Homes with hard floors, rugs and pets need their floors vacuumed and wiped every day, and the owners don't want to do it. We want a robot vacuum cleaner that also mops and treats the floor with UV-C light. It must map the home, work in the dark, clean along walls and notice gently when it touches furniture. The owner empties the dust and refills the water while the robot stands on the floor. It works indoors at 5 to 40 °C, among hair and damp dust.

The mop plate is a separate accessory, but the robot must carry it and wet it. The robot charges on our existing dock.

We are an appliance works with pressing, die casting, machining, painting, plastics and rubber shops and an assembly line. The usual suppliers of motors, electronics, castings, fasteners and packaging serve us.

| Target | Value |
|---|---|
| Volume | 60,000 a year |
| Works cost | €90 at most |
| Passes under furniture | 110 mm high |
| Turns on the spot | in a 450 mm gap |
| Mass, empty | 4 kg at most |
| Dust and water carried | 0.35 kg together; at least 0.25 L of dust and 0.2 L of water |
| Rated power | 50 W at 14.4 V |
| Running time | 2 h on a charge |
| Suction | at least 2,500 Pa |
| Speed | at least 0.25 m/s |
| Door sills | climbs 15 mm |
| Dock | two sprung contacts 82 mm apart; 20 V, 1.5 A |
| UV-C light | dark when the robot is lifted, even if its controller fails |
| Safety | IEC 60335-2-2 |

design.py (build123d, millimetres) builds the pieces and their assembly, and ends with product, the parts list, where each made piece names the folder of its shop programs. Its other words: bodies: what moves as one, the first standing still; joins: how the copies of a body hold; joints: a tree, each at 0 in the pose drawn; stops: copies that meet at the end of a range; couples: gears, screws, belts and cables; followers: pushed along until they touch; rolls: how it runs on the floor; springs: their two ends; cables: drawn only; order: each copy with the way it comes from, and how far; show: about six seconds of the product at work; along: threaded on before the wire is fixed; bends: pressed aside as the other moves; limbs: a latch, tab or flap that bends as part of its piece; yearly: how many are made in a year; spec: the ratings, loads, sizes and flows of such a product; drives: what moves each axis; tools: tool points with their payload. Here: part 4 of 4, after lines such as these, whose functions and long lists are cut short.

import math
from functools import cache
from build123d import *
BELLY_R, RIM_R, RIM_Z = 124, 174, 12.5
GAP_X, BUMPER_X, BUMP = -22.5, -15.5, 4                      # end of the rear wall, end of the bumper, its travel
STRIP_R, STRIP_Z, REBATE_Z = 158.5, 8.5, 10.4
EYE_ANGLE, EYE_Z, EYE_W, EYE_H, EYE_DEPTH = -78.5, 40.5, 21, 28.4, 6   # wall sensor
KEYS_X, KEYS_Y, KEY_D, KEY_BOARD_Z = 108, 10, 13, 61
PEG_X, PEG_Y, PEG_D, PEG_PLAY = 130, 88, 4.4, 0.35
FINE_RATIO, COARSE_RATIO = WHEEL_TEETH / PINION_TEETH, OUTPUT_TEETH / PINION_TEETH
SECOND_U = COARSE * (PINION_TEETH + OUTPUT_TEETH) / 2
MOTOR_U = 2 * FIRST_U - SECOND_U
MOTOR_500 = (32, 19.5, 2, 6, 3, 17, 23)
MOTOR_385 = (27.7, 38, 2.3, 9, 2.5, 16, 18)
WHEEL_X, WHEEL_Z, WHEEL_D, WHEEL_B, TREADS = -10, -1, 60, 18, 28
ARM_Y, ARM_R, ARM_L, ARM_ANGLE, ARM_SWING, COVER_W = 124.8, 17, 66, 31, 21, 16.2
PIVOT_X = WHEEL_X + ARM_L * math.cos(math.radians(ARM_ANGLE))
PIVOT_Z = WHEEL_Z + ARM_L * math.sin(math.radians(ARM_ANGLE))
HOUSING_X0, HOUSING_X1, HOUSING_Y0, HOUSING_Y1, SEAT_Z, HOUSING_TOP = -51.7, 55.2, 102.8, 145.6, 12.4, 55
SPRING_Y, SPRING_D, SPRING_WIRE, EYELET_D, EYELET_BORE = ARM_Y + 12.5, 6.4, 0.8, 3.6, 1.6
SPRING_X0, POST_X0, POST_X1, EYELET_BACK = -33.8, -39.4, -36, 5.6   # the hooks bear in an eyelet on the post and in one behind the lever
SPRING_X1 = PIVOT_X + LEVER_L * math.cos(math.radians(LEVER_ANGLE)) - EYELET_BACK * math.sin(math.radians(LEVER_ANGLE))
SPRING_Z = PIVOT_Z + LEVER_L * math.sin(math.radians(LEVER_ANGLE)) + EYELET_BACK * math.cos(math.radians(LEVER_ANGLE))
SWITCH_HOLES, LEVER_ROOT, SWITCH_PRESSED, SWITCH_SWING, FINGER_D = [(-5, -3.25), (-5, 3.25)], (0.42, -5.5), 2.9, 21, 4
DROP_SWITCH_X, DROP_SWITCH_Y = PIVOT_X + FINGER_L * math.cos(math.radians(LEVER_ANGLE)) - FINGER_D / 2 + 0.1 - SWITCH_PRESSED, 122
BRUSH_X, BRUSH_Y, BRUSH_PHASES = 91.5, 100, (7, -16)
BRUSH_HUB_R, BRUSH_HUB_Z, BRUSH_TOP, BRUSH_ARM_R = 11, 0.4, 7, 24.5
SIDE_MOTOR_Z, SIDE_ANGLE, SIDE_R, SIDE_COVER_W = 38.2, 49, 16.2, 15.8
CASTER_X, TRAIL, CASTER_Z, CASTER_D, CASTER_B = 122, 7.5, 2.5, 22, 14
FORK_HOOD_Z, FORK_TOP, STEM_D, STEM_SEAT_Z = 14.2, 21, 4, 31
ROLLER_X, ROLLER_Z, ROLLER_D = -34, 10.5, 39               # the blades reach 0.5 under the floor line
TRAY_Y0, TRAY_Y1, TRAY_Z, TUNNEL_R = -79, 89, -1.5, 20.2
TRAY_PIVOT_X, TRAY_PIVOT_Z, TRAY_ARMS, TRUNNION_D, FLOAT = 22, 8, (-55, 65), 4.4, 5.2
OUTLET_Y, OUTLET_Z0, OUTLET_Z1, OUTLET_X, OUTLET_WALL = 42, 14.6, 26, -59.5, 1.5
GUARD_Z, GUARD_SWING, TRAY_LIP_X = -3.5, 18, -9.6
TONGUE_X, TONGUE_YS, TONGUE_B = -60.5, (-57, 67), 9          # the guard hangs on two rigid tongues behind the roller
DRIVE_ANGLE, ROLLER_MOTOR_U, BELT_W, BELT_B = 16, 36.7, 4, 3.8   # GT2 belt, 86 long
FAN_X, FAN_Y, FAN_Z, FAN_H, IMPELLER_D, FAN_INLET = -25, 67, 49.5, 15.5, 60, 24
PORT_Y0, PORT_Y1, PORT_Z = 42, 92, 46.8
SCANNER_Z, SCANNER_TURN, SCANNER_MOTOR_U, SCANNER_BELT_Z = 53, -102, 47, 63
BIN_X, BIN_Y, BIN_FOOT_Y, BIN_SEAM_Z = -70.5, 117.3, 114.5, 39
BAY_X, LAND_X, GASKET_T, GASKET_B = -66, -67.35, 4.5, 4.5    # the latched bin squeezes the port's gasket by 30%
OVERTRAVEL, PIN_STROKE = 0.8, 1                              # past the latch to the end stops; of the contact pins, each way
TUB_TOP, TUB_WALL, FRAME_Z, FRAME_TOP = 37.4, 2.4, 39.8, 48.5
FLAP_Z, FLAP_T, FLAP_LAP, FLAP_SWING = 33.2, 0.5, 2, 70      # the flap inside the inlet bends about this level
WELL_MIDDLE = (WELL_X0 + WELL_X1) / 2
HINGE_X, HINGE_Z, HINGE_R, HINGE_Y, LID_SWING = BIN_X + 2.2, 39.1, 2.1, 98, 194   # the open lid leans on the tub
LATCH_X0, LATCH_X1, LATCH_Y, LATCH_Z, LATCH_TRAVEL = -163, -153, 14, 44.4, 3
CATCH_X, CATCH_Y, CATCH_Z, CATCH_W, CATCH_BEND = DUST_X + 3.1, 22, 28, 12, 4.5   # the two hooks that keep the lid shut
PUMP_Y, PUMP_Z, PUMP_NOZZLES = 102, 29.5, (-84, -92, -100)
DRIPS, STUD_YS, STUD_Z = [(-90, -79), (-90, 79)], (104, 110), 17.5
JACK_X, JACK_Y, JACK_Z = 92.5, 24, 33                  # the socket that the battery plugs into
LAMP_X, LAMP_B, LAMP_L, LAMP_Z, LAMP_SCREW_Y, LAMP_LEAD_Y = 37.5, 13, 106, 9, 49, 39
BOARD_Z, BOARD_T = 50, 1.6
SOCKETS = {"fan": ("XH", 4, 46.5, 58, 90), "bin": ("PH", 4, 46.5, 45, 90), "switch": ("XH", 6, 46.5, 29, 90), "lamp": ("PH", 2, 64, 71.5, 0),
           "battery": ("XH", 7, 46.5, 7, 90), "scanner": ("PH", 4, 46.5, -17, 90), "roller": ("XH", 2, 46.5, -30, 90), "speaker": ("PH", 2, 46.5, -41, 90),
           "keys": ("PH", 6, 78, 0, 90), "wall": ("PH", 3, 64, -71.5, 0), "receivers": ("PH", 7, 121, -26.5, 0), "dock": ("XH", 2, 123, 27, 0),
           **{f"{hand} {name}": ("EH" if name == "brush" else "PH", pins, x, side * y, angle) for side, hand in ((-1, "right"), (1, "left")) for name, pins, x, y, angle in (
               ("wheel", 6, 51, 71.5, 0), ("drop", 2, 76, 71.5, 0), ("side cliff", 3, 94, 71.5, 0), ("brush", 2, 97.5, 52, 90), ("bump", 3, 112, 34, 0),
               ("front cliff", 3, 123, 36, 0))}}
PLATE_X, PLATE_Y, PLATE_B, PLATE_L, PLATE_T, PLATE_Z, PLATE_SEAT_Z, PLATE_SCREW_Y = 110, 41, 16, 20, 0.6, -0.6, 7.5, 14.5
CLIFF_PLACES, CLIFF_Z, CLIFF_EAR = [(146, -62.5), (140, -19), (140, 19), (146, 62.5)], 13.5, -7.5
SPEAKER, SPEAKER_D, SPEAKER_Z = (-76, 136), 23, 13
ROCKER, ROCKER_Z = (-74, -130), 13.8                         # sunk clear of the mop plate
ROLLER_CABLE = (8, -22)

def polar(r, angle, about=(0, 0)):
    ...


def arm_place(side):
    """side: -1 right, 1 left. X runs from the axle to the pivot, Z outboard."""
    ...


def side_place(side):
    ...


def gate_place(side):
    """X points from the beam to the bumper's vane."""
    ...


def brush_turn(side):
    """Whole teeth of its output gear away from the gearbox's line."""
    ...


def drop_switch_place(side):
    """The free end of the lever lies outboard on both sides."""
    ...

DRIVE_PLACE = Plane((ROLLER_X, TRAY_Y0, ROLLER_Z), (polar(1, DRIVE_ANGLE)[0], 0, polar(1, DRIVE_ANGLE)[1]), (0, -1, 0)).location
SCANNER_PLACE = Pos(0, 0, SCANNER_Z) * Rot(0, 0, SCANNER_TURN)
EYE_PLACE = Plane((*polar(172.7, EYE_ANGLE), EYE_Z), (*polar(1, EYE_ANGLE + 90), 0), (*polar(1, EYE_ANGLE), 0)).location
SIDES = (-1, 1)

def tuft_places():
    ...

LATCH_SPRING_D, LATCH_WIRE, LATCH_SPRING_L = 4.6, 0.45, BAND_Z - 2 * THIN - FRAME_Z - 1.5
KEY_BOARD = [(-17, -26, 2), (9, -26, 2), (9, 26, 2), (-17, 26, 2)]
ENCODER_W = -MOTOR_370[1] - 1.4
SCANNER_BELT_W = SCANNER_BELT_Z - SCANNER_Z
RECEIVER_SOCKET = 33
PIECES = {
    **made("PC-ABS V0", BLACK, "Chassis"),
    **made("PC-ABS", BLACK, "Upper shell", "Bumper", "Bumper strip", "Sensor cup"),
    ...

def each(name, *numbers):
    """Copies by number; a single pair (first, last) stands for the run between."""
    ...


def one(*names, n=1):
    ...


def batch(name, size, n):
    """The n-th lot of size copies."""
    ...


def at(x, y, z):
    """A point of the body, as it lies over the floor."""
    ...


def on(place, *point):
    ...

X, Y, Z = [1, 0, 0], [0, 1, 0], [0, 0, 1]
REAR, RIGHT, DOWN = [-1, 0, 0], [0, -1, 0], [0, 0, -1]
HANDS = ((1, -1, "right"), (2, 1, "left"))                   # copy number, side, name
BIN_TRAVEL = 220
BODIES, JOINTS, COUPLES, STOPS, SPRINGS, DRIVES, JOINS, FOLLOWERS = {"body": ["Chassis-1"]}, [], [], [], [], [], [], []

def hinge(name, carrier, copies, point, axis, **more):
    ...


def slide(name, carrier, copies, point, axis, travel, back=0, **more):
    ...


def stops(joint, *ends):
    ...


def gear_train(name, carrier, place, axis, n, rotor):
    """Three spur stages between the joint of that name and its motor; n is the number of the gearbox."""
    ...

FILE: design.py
for n, side, hand in HANDS:
    arm, wheel, brush = (f"{hand} {link}" for link in ("arm", "wheel", "brush"))
    arm_piece, arm_cover, housing = one(*(f"{hand.title()} {piece}" for piece in ("wheel arm", "arm cover", "wheel housing")))
    # wheel on a sprung trailing arm: the robot's weight folds it in until the lever meets the housing
    hinge(arm, "body", [arm_piece, arm_cover, *batch("Arm screw", 4, n), *batch("Gear pin", 2, n), *batch("Motor screw", 2, n),
                        *one("Bearing outer ring", "Wheel motor", "Wheel encoder", n=n)],
          at(PIVOT_X, side * ARM_Y, PIVOT_Z), Y, range=[0, ARM_SWING], holds_by="load")
    stops(arm, (0, arm_piece, housing), (ARM_SWING, arm_piece, housing))
    SPRINGS.append({"copy": f"Wheel spring-{n}", "from": ["body", at(SPRING_X0, side * SPRING_Y, SPRING_Z)], "to": [arm, at(SPRING_X1, side * SPRING_Y, SPRING_Z)]})
    hinge(wheel, arm, one("Output gear", "Bearing inner ring", "Wheel hub", "Tyre", "Wheel screw", n=n), on(arm_place(side), 0, 0, -WHEEL_B / 2), Y)
    gear_train(wheel, arm, arm_place(side), Y, n, one("Wheel motor rotor", "Encoder magnet", n=n))
    DRIVES.append({"joint": wheel, "by": one("Wheel motor", "Wheel motor rotor", n=n), "rated": 0.15, "peak": 0.62, "speed": 570})
    # side brush
    hinge(brush, "body", [f"Output gear-{n + 2}", *one("Brush hub", "Brush screw", n=n), *batch("Tuft", 3, n)], at(BRUSH_X, side * BRUSH_Y, BRUSH_TOP), Z)
    gear_train(brush, "body", side_place(side), Z, n + 2, one("Brush motor rotor", n=n))
    DRIVES.append({"joint": brush, "by": one("Brush motor", "Brush motor rotor", n=n), "rated": 0.04, "peak": 0.35, "speed": 900})
    # the hanging wheel holds its drop switch down, which opens it
    joint, lever, place = f"{hand} drop switch", f"Drop switch lever-{n}", drop_switch_place(side)
    hinge(joint, "body", [lever], on(place, *LEVER_ROOT, 2.9), [round(c) for c in Plane(place).z_dir], range=[-SWITCH_SWING, 0])
    FOLLOWERS.append({"joint": joint, "between": [lever, arm_piece], "toward": -1})
    JOINS += [[f"Bearing outer ring-{n}", arm_piece, "press"], [f"Pivot pin-{n}", housing, "press"], [f"Drop switch-{n}", housing, "glue"],
              [*one("Encoder magnet", "Wheel motor rotor", n=n), "press"], [*one("Wheel encoder", "Wheel motor", n=n), "solder"],
              [*one("Tyre", "Wheel hub", n=n), "overmould"], *[[tuft, f"Brush hub-{n}", "glue"] for tuft in batch("Tuft", 3, n)],
              [f"Felt seal-{n}", "Chassis-1", "glue"],
              [f"Hinge pin-{n}", "Tank cover-1", "glue"], [f"Contact stud-{n}", "Bin tub-1", "glue"]]

# roller in its floating carriage: belt, then one spur stage
hinge("carriage", "body", [*one("Roller tray", "Hanger screw", "Roller guard", "Guard lip", "Roller cap", "Roller gear case", "Roller gear cover",
                                "Roller motor", "Roller belt"), *each("Tray screw", 1, 2), *each("Roller cover screw", (1, 3)), *each("Roller motor screw", 1, 2),
                           "Gear pin-9", "Bearing outer ring-3", "Bearing inner ring-4"], at(TRAY_PIVOT_X, 0, TRAY_PIVOT_Z), Y, range=[0, FLOAT], holds_by="load")
stops("carriage", (0, "Hanger screw-1", "Chassis-1"), (FLOAT, "Roller tray-1", "Chassis-1"))
hinge("roller", "carriage", [*one("Roller core", "Roller blades", "Roller dog", "Dog screw"), "Output gear-5", "Bearing inner ring-3", "Bearing outer ring-4"], at(ROLLER_X, 0, ROLLER_Z), Y)
hinge("roller pulley", "carriage", ["Pulley gear-1"], on(DRIVE_PLACE, SECOND_U, 0, BELT_W), Y)
hinge("roller rotor", "carriage", one("Roller motor rotor", "Motor pulley"), on(DRIVE_PLACE, ROLLER_MOTOR_U, 0, BELT_W), Y)
COUPLES += [{"follows": "roller pulley", "drive": "roller", "ratio": -COARSE_RATIO, "between": ["Pulley gear-1", "Output gear-5"]},
            {"follows": "roller rotor", "drive": "roller pulley", "between": ["Motor pulley-1", "Pulley gear-1"], "belt": "Roller belt-1"}]

# scanner, fan and caster
hinge("scanner", "body", ["Scanner head-1"], at(0, 0, SCANNER_BELT_Z), Z)
hinge("scanner rotor", "body", ["Scanner motor rotor-1"], on(SCANNER_PLACE, SCANNER_MOTOR_U, 0, SCANNER_BELT_W), Z)
COUPLES.append({"follows": "scanner rotor", "drive": "scanner", "between": ["Scanner motor rotor-1", "Scanner head-1"], "belt": "Scanner belt-1"})
hinge("fan", "body", ["Fan impeller-1"], at(FAN_X, FAN_Y, FAN_Z + FAN_H), Z)
DRIVES += [{"joint": "roller", "by": one("Roller motor", "Roller motor rotor"), "rated": 0.06, "peak": 0.25, "speed": 7200},
           {"joint": "scanner", "by": one("Scanner motor", "Scanner motor rotor"), "rated": 0.005, "peak": 0.015, "speed": 1800},
           {"joint": "fan", "by": one("Fan housing", "Fan impeller"), "rated": 0.01, "peak": 0.02, "speed": 126000}]
hinge("caster swivel", "body", one("Caster fork", "Caster stem", "Stem clip", "Caster pin"), at(CASTER_X, 0, FORK_TOP), Z)
hinge("caster roller", "caster swivel", ["Caster roller-1"], at(CASTER_X - TRAIL, 0, CASTER_Z), Y)

slide("bumper", "body", [*one("Bumper", "Bumper strip", "Front window", "Infrared receiver strip", "Sensor cup", "Wall sensor"), *each("Strip screw", (1, 8))],
      at(PEG_X, 0, STRIP_Z), REAR, BUMP)
stops("bumper", (0, "Bumper strip-1", "Chassis-1"), (BUMP, "Bumper strip-1", "Chassis-1"))
slide("bin", "body", [*one("Bin tub", "Tank cover", "Filler plug", "Water pump", "Bin magnet", "Lid seal", "Inlet flap"), *each("Contact stud", 1, 2), *each("Hinge pin", 1, 2)],
      at(BIN_X, 0, RIM_Z), REAR, BIN_TRAVEL, OVERTRAVEL, comes_out=True, after={"latch": LATCH_TRAVEL}, holds_by=["Bin latch-1", "Upper shell-1"])
stops("bin", (-OVERTRAVEL, "Bin tub-1", "Chassis-1"))
slide("contact pins", "body", each("Bin contact pin", 1, 2), at(BAY_X, STUD_YS[0], STUD_Z), REAR, PIN_STROKE, PIN_STROKE)
FOLLOWERS.append({"joint": "contact pins", "between": ["Bin contact pin-1", "Contact stud-1"], "toward": 1})
hinge("lid", "bin", [*one("Bin lid", "Filter frame", "HEPA filter", "Foam filter", "Filter mesh", "Mesh frame"), *each("Frame screw", (1, 4))],
      at(HINGE_X, 0, HINGE_Z), Y, range=[0, LID_SWING], after={"latch": LATCH_TRAVEL, "bin": BIN_TRAVEL, "lid catch": CATCH_BEND},
      holds_by=["Filter frame-1", "Tank cover-1"])
LIMBS = [{"name": "lid catch", "of": "Filter frame-1", "at": at(CATCH_X + 0.8, 0, FRAME_Z), "axis": RIGHT, "range": [0, CATCH_BEND],
          "box": [[CATCH_X - 1.5, -CATCH_Y - CATCH_W, CATCH_Z - 5], [CATCH_X + 2.5, CATCH_Y + CATCH_W, FRAME_Z - 0.05]]},
         {"name": "inlet flap", "of": "Inlet flap-1", "at": at(BIN_X - TUB_WALL - FLAP_T, 0, FLAP_Z), "axis": Y, "range": [0, FLAP_SWING],
          "box": [[-OUTLET_Y - 5, -FLAP_Z, -1], [OUTLET_Y + 5, -0.05, 2]]}]
stops("lid", (0, "Filter frame-1", "Lid seal-1"), (LID_SWING, "Bin lid-1", "Bin tub-1"))
LATCH_MIDDLE = (LATCH_X0 + LATCH_X1) / 2
slide("latch", "lid", ["Bin latch-1"], at(LATCH_MIDDLE, 0, LATCH_Z), DOWN, LATCH_TRAVEL)
stops("latch", (0, "Bin latch-1", "Bin lid-1"), (LATCH_TRAVEL, "Bin latch-1", "Filter frame-1"))
SPRINGS.append({"copy": "Latch spring-1", "from": ["lid", at(LATCH_MIDDLE, 0, FRAME_Z + 1.5)], "to": ["latch", at(LATCH_MIDDLE, 0, FRAME_Z + 1.5 + LATCH_SPRING_L)]})

JOINS += [[*one(first, second), how] for how, pairs in {
    "press": [("Motor pulley", "Roller motor rotor"), ("Caster stem", "Caster fork"), ("Caster pin", "Caster fork"), ("Filler plug", "Tank cover")],
    "overmould": [("Roller blades", "Roller core")],
    "weld": [("Tank cover", "Bin tub"), ("Front window", "Bumper"), ("Sensor cup", "Bumper")],
    "glue": [("Port gasket", "Chassis"), ("Duct gasket", "Exhaust duct"), ("Fan gasket", "Chassis"), ("Lid seal", "Tank cover"), ("Exhaust foam", "Exhaust duct"),
             ("Speaker", "Chassis"), ("Infrared receiver strip", "Front window"), ("Wall sensor", "Sensor cup"), ("Lamp window", "Battery door"),
             ("Filter mesh", "Mesh frame"), ("Bin contact block", "Chassis"), ("Inlet flap", "Bin tub"), ("Bin magnet", "Bin tub"),
             ("Water pump", "Bin tub"),                                              # sealant round its nozzles keeps its corner dry
             ("Filter frame", "Bin lid")],                                           # a bead round its rim and the latch's guide keeps the lid airtight
    "snap": [("Top panel", "Upper shell"), ("Roller guard", "Roller tray"), ("Guard lip", "Roller guard"), ("Power switch", "Chassis"),
             ("Stem clip", "Caster stem"), ("Mesh frame", "Filter frame"), ("Outlet sleeve", "Chassis")]}.items() for first, second in pairs]
JOINS += [["Bearing outer ring-3", "Roller gear case-1", "press"], ["Bearing outer ring-4", "Roller core-1", "press"], ["Bearing inner ring-4", "Roller cap-1", "press"]]


# ================================================================ order of assembly
# Tyres and roller blades are injected over their cores ("poured"), and the closed belt is slipped over its pulleys ("wound")
def put(copies, way=None, travel=30, **more):
    return {"put": copies, **({"from": way, "travel": travel} if way else {}), **more}


def group(name, *steps):
    return {"group": name, "steps": list(steps)}


def gear_steps(n, motor, way):
    """Motor, pins and gears of gearbox n, whose open side looks along way."""
    return [put(motor, [-c for c in way]), put(batch("Motor screw", 2, n), way), put(one("Motor pinion", n=n), way), put(batch("Gear pin", 2, n), way),
            *[put(one(gear, n=n), way, 40) for gear in ("First gear", "Second gear", "Output gear")]]


def wheel_module(n, side, hand):
    outboard, inboard, fold = [0, side, 0], [0, -side, 0], ARM_SWING - 1
    arm_piece, arm_cover, housing = ([copy] for copy in one(*(f"{hand.title()} {piece}" for piece in ("wheel arm", "arm cover", "wheel housing"))))
    tilted = [-round(math.sin(math.radians(fold)), 3), 0, round(math.cos(math.radians(fold)), 3)]
    return [group(f"{hand} wheel", put(one("Wheel hub", n=n)), put(one("Tyre", n=n), in_place="poured")),
            group(f"{hand} module", put(arm_piece), put(one("Bearing outer ring", "Bearing inner ring", n=n), outboard),
                  *gear_steps(n, one("Wheel motor", "Wheel motor rotor", n=n), outboard),
                  put(arm_cover, outboard), put(batch("Arm screw", 4, n), outboard),
                  put(one("Wheel encoder", n=n), inboard), put(one("Encoder magnet", n=n), inboard),
                  put([f"@{hand} wheel"], inboard, 50), put(one("Wheel screw", n=n), inboard),
                  put(housing, tilted, 90, turn={"at": at(PIVOT_X, 0, PIVOT_Z), "axis": Y, "angle": -fold}), put(one("Pivot pin", n=n), outboard, 50),
                  put(one("Drop switch", "Drop switch lever", n=n), Z), put(one("Wheel spring", n=n), Z)),
            put([f"@{hand} module"], Z, 110), put(batch("Module screw", 3, n), DOWN)]


def side_drive(n, side, hand):
    return [group(f"{hand} side drive", put(one("Side gear case", n=n)), *gear_steps(n + 2, one("Brush motor", "Brush motor rotor", n=n), DOWN),
                  put(one("Side gear cover", n=n), DOWN), put(batch("Side cover screw", 3, n), DOWN)),
            put(one("Felt seal", n=n), Z, 60), put([f"@{hand} side drive"], Z, 70), put(batch("Side drive screw", 3, n), Z, 50)]


def side_brush(n, side, hand):
    return [group(f"{hand} brush", put(one("Brush hub", n=n)),
                  *[put([tuft], [round(c, 3) for c in Plane(Rot(0, 0, brush_turn(side) - side * SIDE_ANGLE) * place).z_dir], 12) for tuft, place in zip(batch("Tuft", 3, n), tuft_places())]),
            put([f"@{hand} brush"], DOWN), put(one("Brush screw", n=n), DOWN)]


EYE_INWARD = [-round(c, 3) for c in Plane(EYE_PLACE).z_dir]
ORDER = [
    put(one("Chassis")),
    # small parts on the chassis
    put(one("Power switch"), DOWN), put(one("Speaker"), Z, 60), put(each("Charging plate", 1, 2), Z, 60), put(each("Plate screw", (1, 4)), Z, 60),
    put(each("Cliff sensor", (1, 4)), Z, 60), put(each("Cliff screw", (1, 4)), Z, 60),
    put(each("Bumper sensor", 1, 2), Z, 60), put(each("Bumper sensor screw", 1, 2), Z, 60),
    put(one("Battery socket"), Z), put(each("Socket screw", 1, 2), Z), put(one("Leaf spring"), Z, 60), put(each("Leaf screw", 1, 2), Z, 60),
    put(one("Port gasket"), REAR), put(["Bin contact block-1", *each("Bin contact pin", 1, 2)], REAR),
    group("caster", put(one("Caster fork")), put(one("Caster stem"), DOWN, 45), put(one("Caster roller"), DOWN), put(one("Caster pin"), Y, 40)),
    put(["@caster"], DOWN, 45), put(one("Stem clip"), path=[[-8, 0, 0], [0, 0, 30]]),
    # roller carriage, from below; the battery's door closes its trunnion seats
    group("roller drive", put(one("Roller gear case")), put(["Bearing outer ring-3", "Bearing inner ring-3"], RIGHT), put(one("Roller motor", "Roller motor rotor"), Y),
          put(each("Roller motor screw", 1, 2), RIGHT), put(one("Motor pulley"), RIGHT), put(["Gear pin-9"], RIGHT), put(one("Pulley gear"), RIGHT),
          put(one("Roller belt"), in_place="wound"), put(["Output gear-5"], RIGHT, 40), put(one("Roller gear cover"), RIGHT), put(each("Roller cover screw", (1, 3)), RIGHT),
          put(one("Roller dog"), Y), put(one("Dog screw"), Y)),
    group("roller", put(one("Roller core")), put(one("Roller blades"), in_place="poured"), put(["Bearing outer ring-4", "Bearing inner ring-4"], Y), put(one("Roller cap"), Y)),
    group("guard", put(one("Roller guard")), put(one("Guard lip"), DOWN)),
    group("carriage", put(one("Roller tray")), put(["@roller"], DOWN, 45), put(["@roller drive"], RIGHT, 60),
          put(each("Tray screw", 1, 2), RIGHT), put(["@guard"], path=[[-3.2, 0, 0], [0, 0, -30]], turn={"at": at(TONGUE_X, 0, TRAY_Z), "axis": Y, "angle": GUARD_SWING})),
    put(["@carriage"], DOWN, 60), put(one("Hanger screw"), Z), put(one("Outlet sleeve"), REAR),
    put(one("UV lamp board"), DOWN), put(each("Lamp screw", 1, 2), DOWN), put(one("Battery"), DOWN, 60),
    group("door", put(one("Battery door")), put(one("Lamp window"), Z)), put(["@door"], DOWN), put(each("Door screw", (1, 4)), DOWN),
    # drives, fan, scanner and board, from above
    *[step for hand in HANDS for step in wheel_module(*hand) + side_drive(*hand)],
    put(one("Fan gasket"), Z), put(one("Fan housing", "Fan impeller"), Z), put(each("Fan screw", (1, 3)), Z),
    put(one("Scanner base", "Scanner head", "Scanner motor", "Scanner motor rotor", "Scanner belt"), Z, 40), put(each("Scanner screw", (1, 4)), Z, 45),
    put(one("Main board"), Z), put(each("Board screw", (1, 4)), Z),
    # bin
    group("mesh", put(one("Mesh frame")), put(one("Filter mesh"), Z), put(one("Foam filter"), Z)),
    group("lid", put(one("Bin lid")), put(one("Bin latch"), DOWN), put(one("Latch spring"), DOWN), put(one("Filter frame"), DOWN), put(each("Frame screw", (1, 4)), DOWN),
          put(one("HEPA filter"), DOWN), put(["@mesh"], DOWN)),
    group("bin", put(one("Bin tub")), put(each("Contact stud", 1, 2), X), put(one("Bin magnet"), Z), put(one("Water pump"), Z),
          put(one("Inlet flap"), path=[[-3, 0, 0], [0, 0, 30]]), put(one("Tank cover"), Z), put(one("Filler plug"), Z),
          put(one("Lid seal"), Z), put(["@lid"], Z), put(["Hinge pin-1"], RIGHT), put(["Hinge pin-2"], Y)),
    put(["@bin"], REAR, 120),
    # shell, bumper and side brushes. The keys' lead is plugged in with the shell held 150 over the board; the bumper's two leads,
    # already on the board, hang out of the shell's notches and are plugged into the bumper while it is held 80 ahead
    group("shell", put(one("Upper shell")), put(one("Turret cap"), Z), put(each("Cap screw", (1, 3)), Z), put(one("Key pad"), Z), put(one("Top panel"), Z, 40),
          put(one("Key board"), DOWN, 60), put(each("Key board screw", 1, 2), DOWN, 60),
          group("duct", put(one("Exhaust duct")), put(one("Exhaust foam"), Z, 50), put(one("Duct gasket"), RIGHT)),
          put(["@duct"], DOWN, 65), put(each("Duct screw", 1, 2), DOWN, 60)),
    put(["@shell"], Z, 90), put(each("Shell screw", (1, 8)), DOWN, 65),
    group("bumper", put(one("Bumper")), put(one("Front window"), X, 90), put(one("Infrared receiver strip"), REAR, 40),
          put(one("Sensor cup"), EYE_INWARD), put(one("Wall sensor"), EYE_INWARD)),
    put(["@bumper"], X, 200), put(one("Bumper strip"), DOWN), put(each("Strip screw", (1, 8)), DOWN),
    *[step for hand in HANDS for step in side_brush(*hand)]]


# ================================================================ harness and water tubes
POWER, LOOM, WIRE, HOSE = 3, 2, 1.4, 3.2
HEAVY, GAP_R = 1.3, 164.5                                    # an AWG 22 core, 3 A; where leads lie between shell and bumper
TWO, THREE, FOUR, SIX = "red black", "red black yellow", "red black yellow blue", "red black yellow blue green white"
PLUG_Z, RUN_Z, LOW_Z = BOARD_Z + BOARD_T + 6, 64.2, 44       # top of the sockets, the run under the deck, the run over the roller's roof
LEDGE_RUN_Z = RUN_Z - 1.2                                    # under the cap's ledge


def lead(d, colours, *corners, starts_on="body", ends_on="body"):
    """A bundle d across, with a core of each colour, through corners at which no core bends tighter than three diameters."""
    count = len(colours.split())
    core = d if count == 1 else math.floor(20 * d / (1 + 1 / math.sin(math.pi / count))) / 20
    radius = 3.15 * core + (d - core) / 2
    points = [Vector(*corner) for corner in corners]
    ways = [(b - a).normalized() for a, b in zip(points, points[1:])]
    spoke = Plane(points[0], z_dir=ways[0]).x_dir
    through = [(points[0], ways[0], spoke)]
    for corner, before, after in zip(points[1:], ways, ways[1:]):
        bend = before.get_angle(after)
        back, turned_spoke = radius * math.tan(math.radians(bend) / 2), spoke.rotate(Axis((0, 0, 0), before.cross(after)), bend) if bend > 0.1 else spoke
        through += [row for row in ((corner - before * back, before, spoke), (corner + after * back, after, turned_spoke)) if (row[0] - through[-1][0]).length > 1]
        spoke = turned_spoke
    through = [*(through[:-1] if (points[-1] - through[-1][0]).length < 1 else through), (points[-1], ways[-1], spoke)]
    return [{"d": core, "finish": colour + " plastic",
             "through": [[ends_on if k else starts_on, at(*(p + spoke.rotate(Axis((0, 0, 0), way), 360 * n / count) * (d - core) / 2)), [round(c, 3) for c in way]]
                         for k, (p, way, spoke) in enumerate(through)]} for n, colour in enumerate(colours.split())]


def plug(socket, pin=0, top=RUN_Z):
    """The last two corners of a lead; pin: how far along the socket it lies."""
    _, _, x, y, angle = SOCKETS[socket]
    return (*polar(pin, angle, (x, y)), top), (*polar(pin, angle, (x, y)), PLUG_Z)


def point(place, *local):
    return tuple((place * Pos(*local)).position)


def terminals(place, motor, u):
    return [point(place, u, s * (motor[0] / 2 - 3.15), -motor[1] - 2) for s in SIDES]


def rising(x, y, z, top=RUN_Z):
    return (x, y, z), (x, y, top)


LEADS = [
    *[lead(HEAVY, colour, (JACK_X - 3, JACK_Y + 1.4 * k, 47), (80, JACK_Y + 1.4 * k, 47), (62, SOCKETS["battery"][3] + 2.5 * k, 47),
           *rising(37.6, SOCKETS["battery"][3] + 2.5 * k, 47, LEDGE_RUN_Z), *plug("battery", 2.5 * k, LEDGE_RUN_Z))
      for k, colour in enumerate(["black"] * 3 + ["yellow"] + ["red"] * 3, -3)],
    lead(POWER, FOUR, (FAN_X + 32, 56, 58), (20, 57, 58), (30, 58, LEDGE_RUN_Z), *plug("fan", top=LEDGE_RUN_Z)),
    lead(LOOM, FOUR, point(SCANNER_PLACE, -2, 26, -5), *rising(37.5, -6, SCANNER_Z - 5, LEDGE_RUN_Z), *plug("scanner", top=LEDGE_RUN_Z)),
    lead(LOOM, TWO, *rising(LAMP_X, LAMP_LEAD_Y, LAMP_Z), (56, 50, RUN_Z), *plug("lamp")),
    # service loops: 240 for the keys, over the board; 110 for the receivers and 140 for the wall sensor, behind the bumper
    lead(LOOM, SIX, *[(x, y, RUN_Z) for x, y in ((KEYS_X + KEY_BOARD[0][0] + 1, 0), (85, 0), (85, -56), (62, -56), (62, 40), (78, 40))], *plug("keys")),
    lead(LOOM, SIX + " grey", (*polar(168.2, RECEIVER_SOCKET), 40.5), (*polar(GAP_R, RECEIVER_SOCKET - 1.5), 40.5), *[(*polar(GAP_R, a), 47.5) for a in (26, 18, 10, 2, -4.2)],
         (148, -12, 47.5), (143, -12, RUN_Z), *plug("receivers"), starts_on="bumper"),
    lead(WIRE, THREE, point(EYE_PLACE, 9.5, -2, -EYE_DEPTH - 3), *[(*polar(GAP_R, a), z) for a, z in ((-72.5, 38.5), (-63, 38.5), (-52, 38.5), (-52, 50), (-63, 50), (-73, 50))],
         *rising(44, -149, 50, 59), (57, -141, 59), (58, -94, 59), (58, -82, RUN_Z), *plug("wall"), starts_on="bumper"),
    lead(WIRE, TWO, (*polar(7, -35, SPEAKER), SPEAKER_Z + 4.5), (-60, 124.5, SPEAKER_Z + 4.5), *rising(-60, 116, SPEAKER_Z + 4.5, 45), (-48, 101.1, 45), (8, 101.1, 45), (24, 80, 45),
         (31.5, 30, 45), *rising(31.5, -36, 48), *plug("speaker")),
    lead(WIRE, FOUR, (BAY_X + 4.5, 105, STUD_Z), *rising(-56.5, 104.6, STUD_Z, 42), (-46, 101.1, 42), (8, 101.1, 42), (28, 80, LOW_Z), *rising(31, 46, LOW_Z), *plug("bin")),
    # three cores to each blade of the rocker, each in a contact of its own
    *[lead(POWER - 0.15, "red red red", *rising(ROCKER[0] + 3.5 * s, ROCKER[1], ROCKER_Z + 17.1, 47 - 1.6 * s), (-57 - 1.6 * s, ROCKER[1] + 5, 47 - 1.6 * s), (-57 - 1.6 * s, -106, 47 - 1.6 * s),
           (-40, -92 + 1.6 * s, 42.4), (25 - 1.6 * s, -62 + 1.6 * s, 42.4), (25 - 1.6 * s, SOCKETS["switch"][3] + 3.75 * s, 42.4),
           *rising(35.5, SOCKETS["switch"][3] + 3.75 * s, 42.4, LEDGE_RUN_Z), *plug("switch", 3.75 * s, LEDGE_RUN_Z)) for s in SIDES],
    *[lead(WIRE, colour, end, *rising(ROLLER_CABLE[0] + s, ROLLER_CABLE[1] + 1.2 * s, end[2], 45.5), *rising(35, -26 + 1.2 * s, 45.5), *plug("roller", 1.25 * s), starts_on="carriage")
      for s, colour, end in zip(SIDES, ("black", "red"), sorted(terminals(DRIVE_PLACE, MOTOR_385, ROLLER_MOTOR_U)))],
    *[lead(WIRE, colour, *rising(PLATE_X + 6, s * (PLATE_Y - PLATE_SCREW_Y), PLATE_SEAT_Z + PLATE_T, 34 - 3 * s), *rising(117 - s, 45, 34 - 3 * s), *plug("dock", -1.25 * s))
      for s, colour in zip(SIDES, ("black", "red"))]]

for n, side, hand in HANDS:
    encoder, bump = point(arm_place(side), MOTOR_U + 8.4, 0, ENCODER_W - 5.2), point(gate_place(side), -6.5, 0, 7)
    LEADS += [
        lead(LOOM, SIX, encoder, *rising(encoder[0], side * 78, encoder[2]), *plug(f"{hand} wheel"), starts_on=f"{hand} arm"),
        lead(WIRE, TWO, point(drop_switch_place(side), -9.5, 0, 2.9), (14, side * DROP_SWITCH_Y, HOUSING_TOP + 2.9), (14, side * 107, 61), (76, side * 100, RUN_Z), *plug(f"{hand} drop")),
        lead(WIRE, THREE, bump, *rising(106, side * 47, bump[2]), *plug(f"{hand} bump")),
        *[lead(LOOM, THREE, *rising(*polar(r, angle), CLIFF_Z + 2), *plug(f"{hand} {where} cliff"))
          for (r, angle), where in zip(CLIFF_PLACES[::-side], ("side", "front"))],
        *[lead(WIRE, colour, *rising(*end[:2], end[2]), *plug(f"{hand} brush", 1.25 * s * side))
          for s, colour, end in zip(SIDES, ("black", "red"), sorted(terminals(side_place(side), MOTOR_500, MOTOR_U)))]]

# in the bin: the pump's wires, its suction tube, and a tube to each drip hole
NOZZLE_Y, NOZZLE_Z = PUMP_Y - 14, PUMP_Z + 4.5
LEADS += [lead(d, colour, *corners, starts_on="bin", ends_on="bin") for d, colour, *corners in (
    *[(0.9, colour, (-80, min(y, PUMP_Y + 5), PUMP_Z - 7), (-80, y, STUD_Z), (BIN_X - 5, y, STUD_Z)) for y, colour in zip(STUD_YS, ("red", "black"))],
    (HOSE, "white", (PUMP_NOZZLES[0], NOZZLE_Y, NOZZLE_Z), (PUMP_NOZZLES[0], 76, NOZZLE_Z), (-86, 73, 4)),
    (HOSE, "white", (PUMP_NOZZLES[1], NOZZLE_Y, NOZZLE_Z), (PUMP_NOZZLES[1], 76, NOZZLE_Z), (*DRIPS[1], 8)),
    (HOSE, "white", (PUMP_NOZZLES[2], NOZZLE_Y, NOZZLE_Z), (PUMP_NOZZLES[2], 76, NOZZLE_Z), (-141, 76, 28), (-160.5, 42, 28), (-160.5, -42, 28), (-141, -76, 28),
     (*DRIPS[0], 28), (*DRIPS[0], 8)))]
CABLES = [core for bundle in LEADS for core in bundle]

product = {
    "name": "Robot vacuum and mop with laser navigation and UV-C lamp",
    "yearly": 60000,
    "pieces": PIECES,
    "bodies": BODIES,
    "joins": JOINS,
    "joints": JOINTS,
    "stops": STOPS,
    "limbs": LIMBS,
    "couples": COUPLES,
    "springs": SPRINGS,
    "bends": [["Leaf spring-1", "Bumper-1"], ["Outlet sleeve-1", "Roller tray-1"], ["Outlet sleeve-1", "Bin tub-1"]],
    "followers": FOLLOWERS,
    "drives": DRIVES,
    "rolls": {"along": X, "wheels": [[f"{hand} wheel", f"Tyre-{n}"] for n, _, hand in HANDS]},
    "tools": [{"on": "Bin tub-1", "at": at(WELL_MIDDLE, 0, 21), "payload_kg": 0.35}],   # water and dust
    # Rails: battery 14.4 V (16.8 V full), 3.5 A running and 8 A with every motor stalled, through its socket, the slow 8 A fuse F1 and the rocker
    # switch, on three cores and three 3 A contacts a pole; the rocker cuts every drive. Dock 20 V 1.5 A, through the charging plates and a diode, to
    # the charger U9 (CN3704: 16.8 V +- 1%, 1.3 A, trickle from flat, thermistor), which needs no controller and feeds the battery's side of the rocker.
    # 5 V 2 A from U3 (TPS5430), fed by battery or dock through a diode each; 3.3 V 0.6 A from U4 (AMS1117).
    # Wheel motors: U5 and U6 (DRV8870), which hold them to 0.74 A for the gears' sake and brake by short circuit; their encoders: U1's timers; six cores each.
    # Brush motors, 0.6 A stalled: Q1 and Q2; roller motor, 2.8 A stalled: Q3. U1 reads a shunt of each of these five, and stops a jammed motor;
    # a PTC in the brush and roller motors backs it up. Fan, 2.2 A: its own driver, PWM and tacho on U1.
    # Scanner: 5 V, its motor on Q6, its data to U2. Pump: 5 V, Q4, through the contact block, whose Hall sensor finds the bin's magnet.
    # UV-C lamp, 0.06 A: through fuse F2 and the break contacts of both drop switches in series, so a hanging wheel or a broken lead darkens it
    # whatever U1 does; Q5 switches it, and is off while the bin is out. Speaker: U8.
    # Cliff sensors, wall sensor, receivers, the bumper's light gates, drop switches and keys: U1's inputs, one lead each.
    "cables": CABLES,
    "order": ORDER,
    "show": [{"move": {"right arm": ARM_SWING, "left arm": ARM_SWING, "carriage": FLOAT}, "seconds": 0.7},
             {"move": {"right arm": 0, "left arm": 0, "carriage": 0, "scanner": 360, "fan": -720}, "seconds": 0.7},
             {"light": True, "move": {"roll": 400, "right brush": 1080, "left brush": -1080, "roller": 2160, "scanner": 1800, "fan": -5400, "caster roller": 2080},
              "seconds": 2.6, "steady": True},
             {"move": {"bumper": BUMP}, "seconds": 0.3},
             {"move": {"bumper": 0, "roll": 300, "caster swivel": 180, "caster roller": 2520, "scanner": 2160}, "seconds": 0.8},
             {"move": {"latch": LATCH_TRAVEL}, "seconds": 0.2},
             {"move": {"bin": BIN_TRAVEL}, "seconds": 0.7},
             {"move": {"lid catch": CATCH_BEND}, "seconds": 0.1},
             {"move": {"lid": 110}, "seconds": 0.6}],
    # The air's way is stated from the roller's outlet, through bin and filters, to the fan's inlet.
    "spec": {"grams": 3500, "volts": 14.4, "watts": 50, "run_hours": 2,
             "flows": [{"of": "air", "in": at(OUTLET_X + 4, 0, (OUTLET_Z0 + OUTLET_Z1) / 2), "out": at(FAN_X, FAN_Y, PORT_Z), "open": {"inlet flap": FLAP_SWING}}]}}
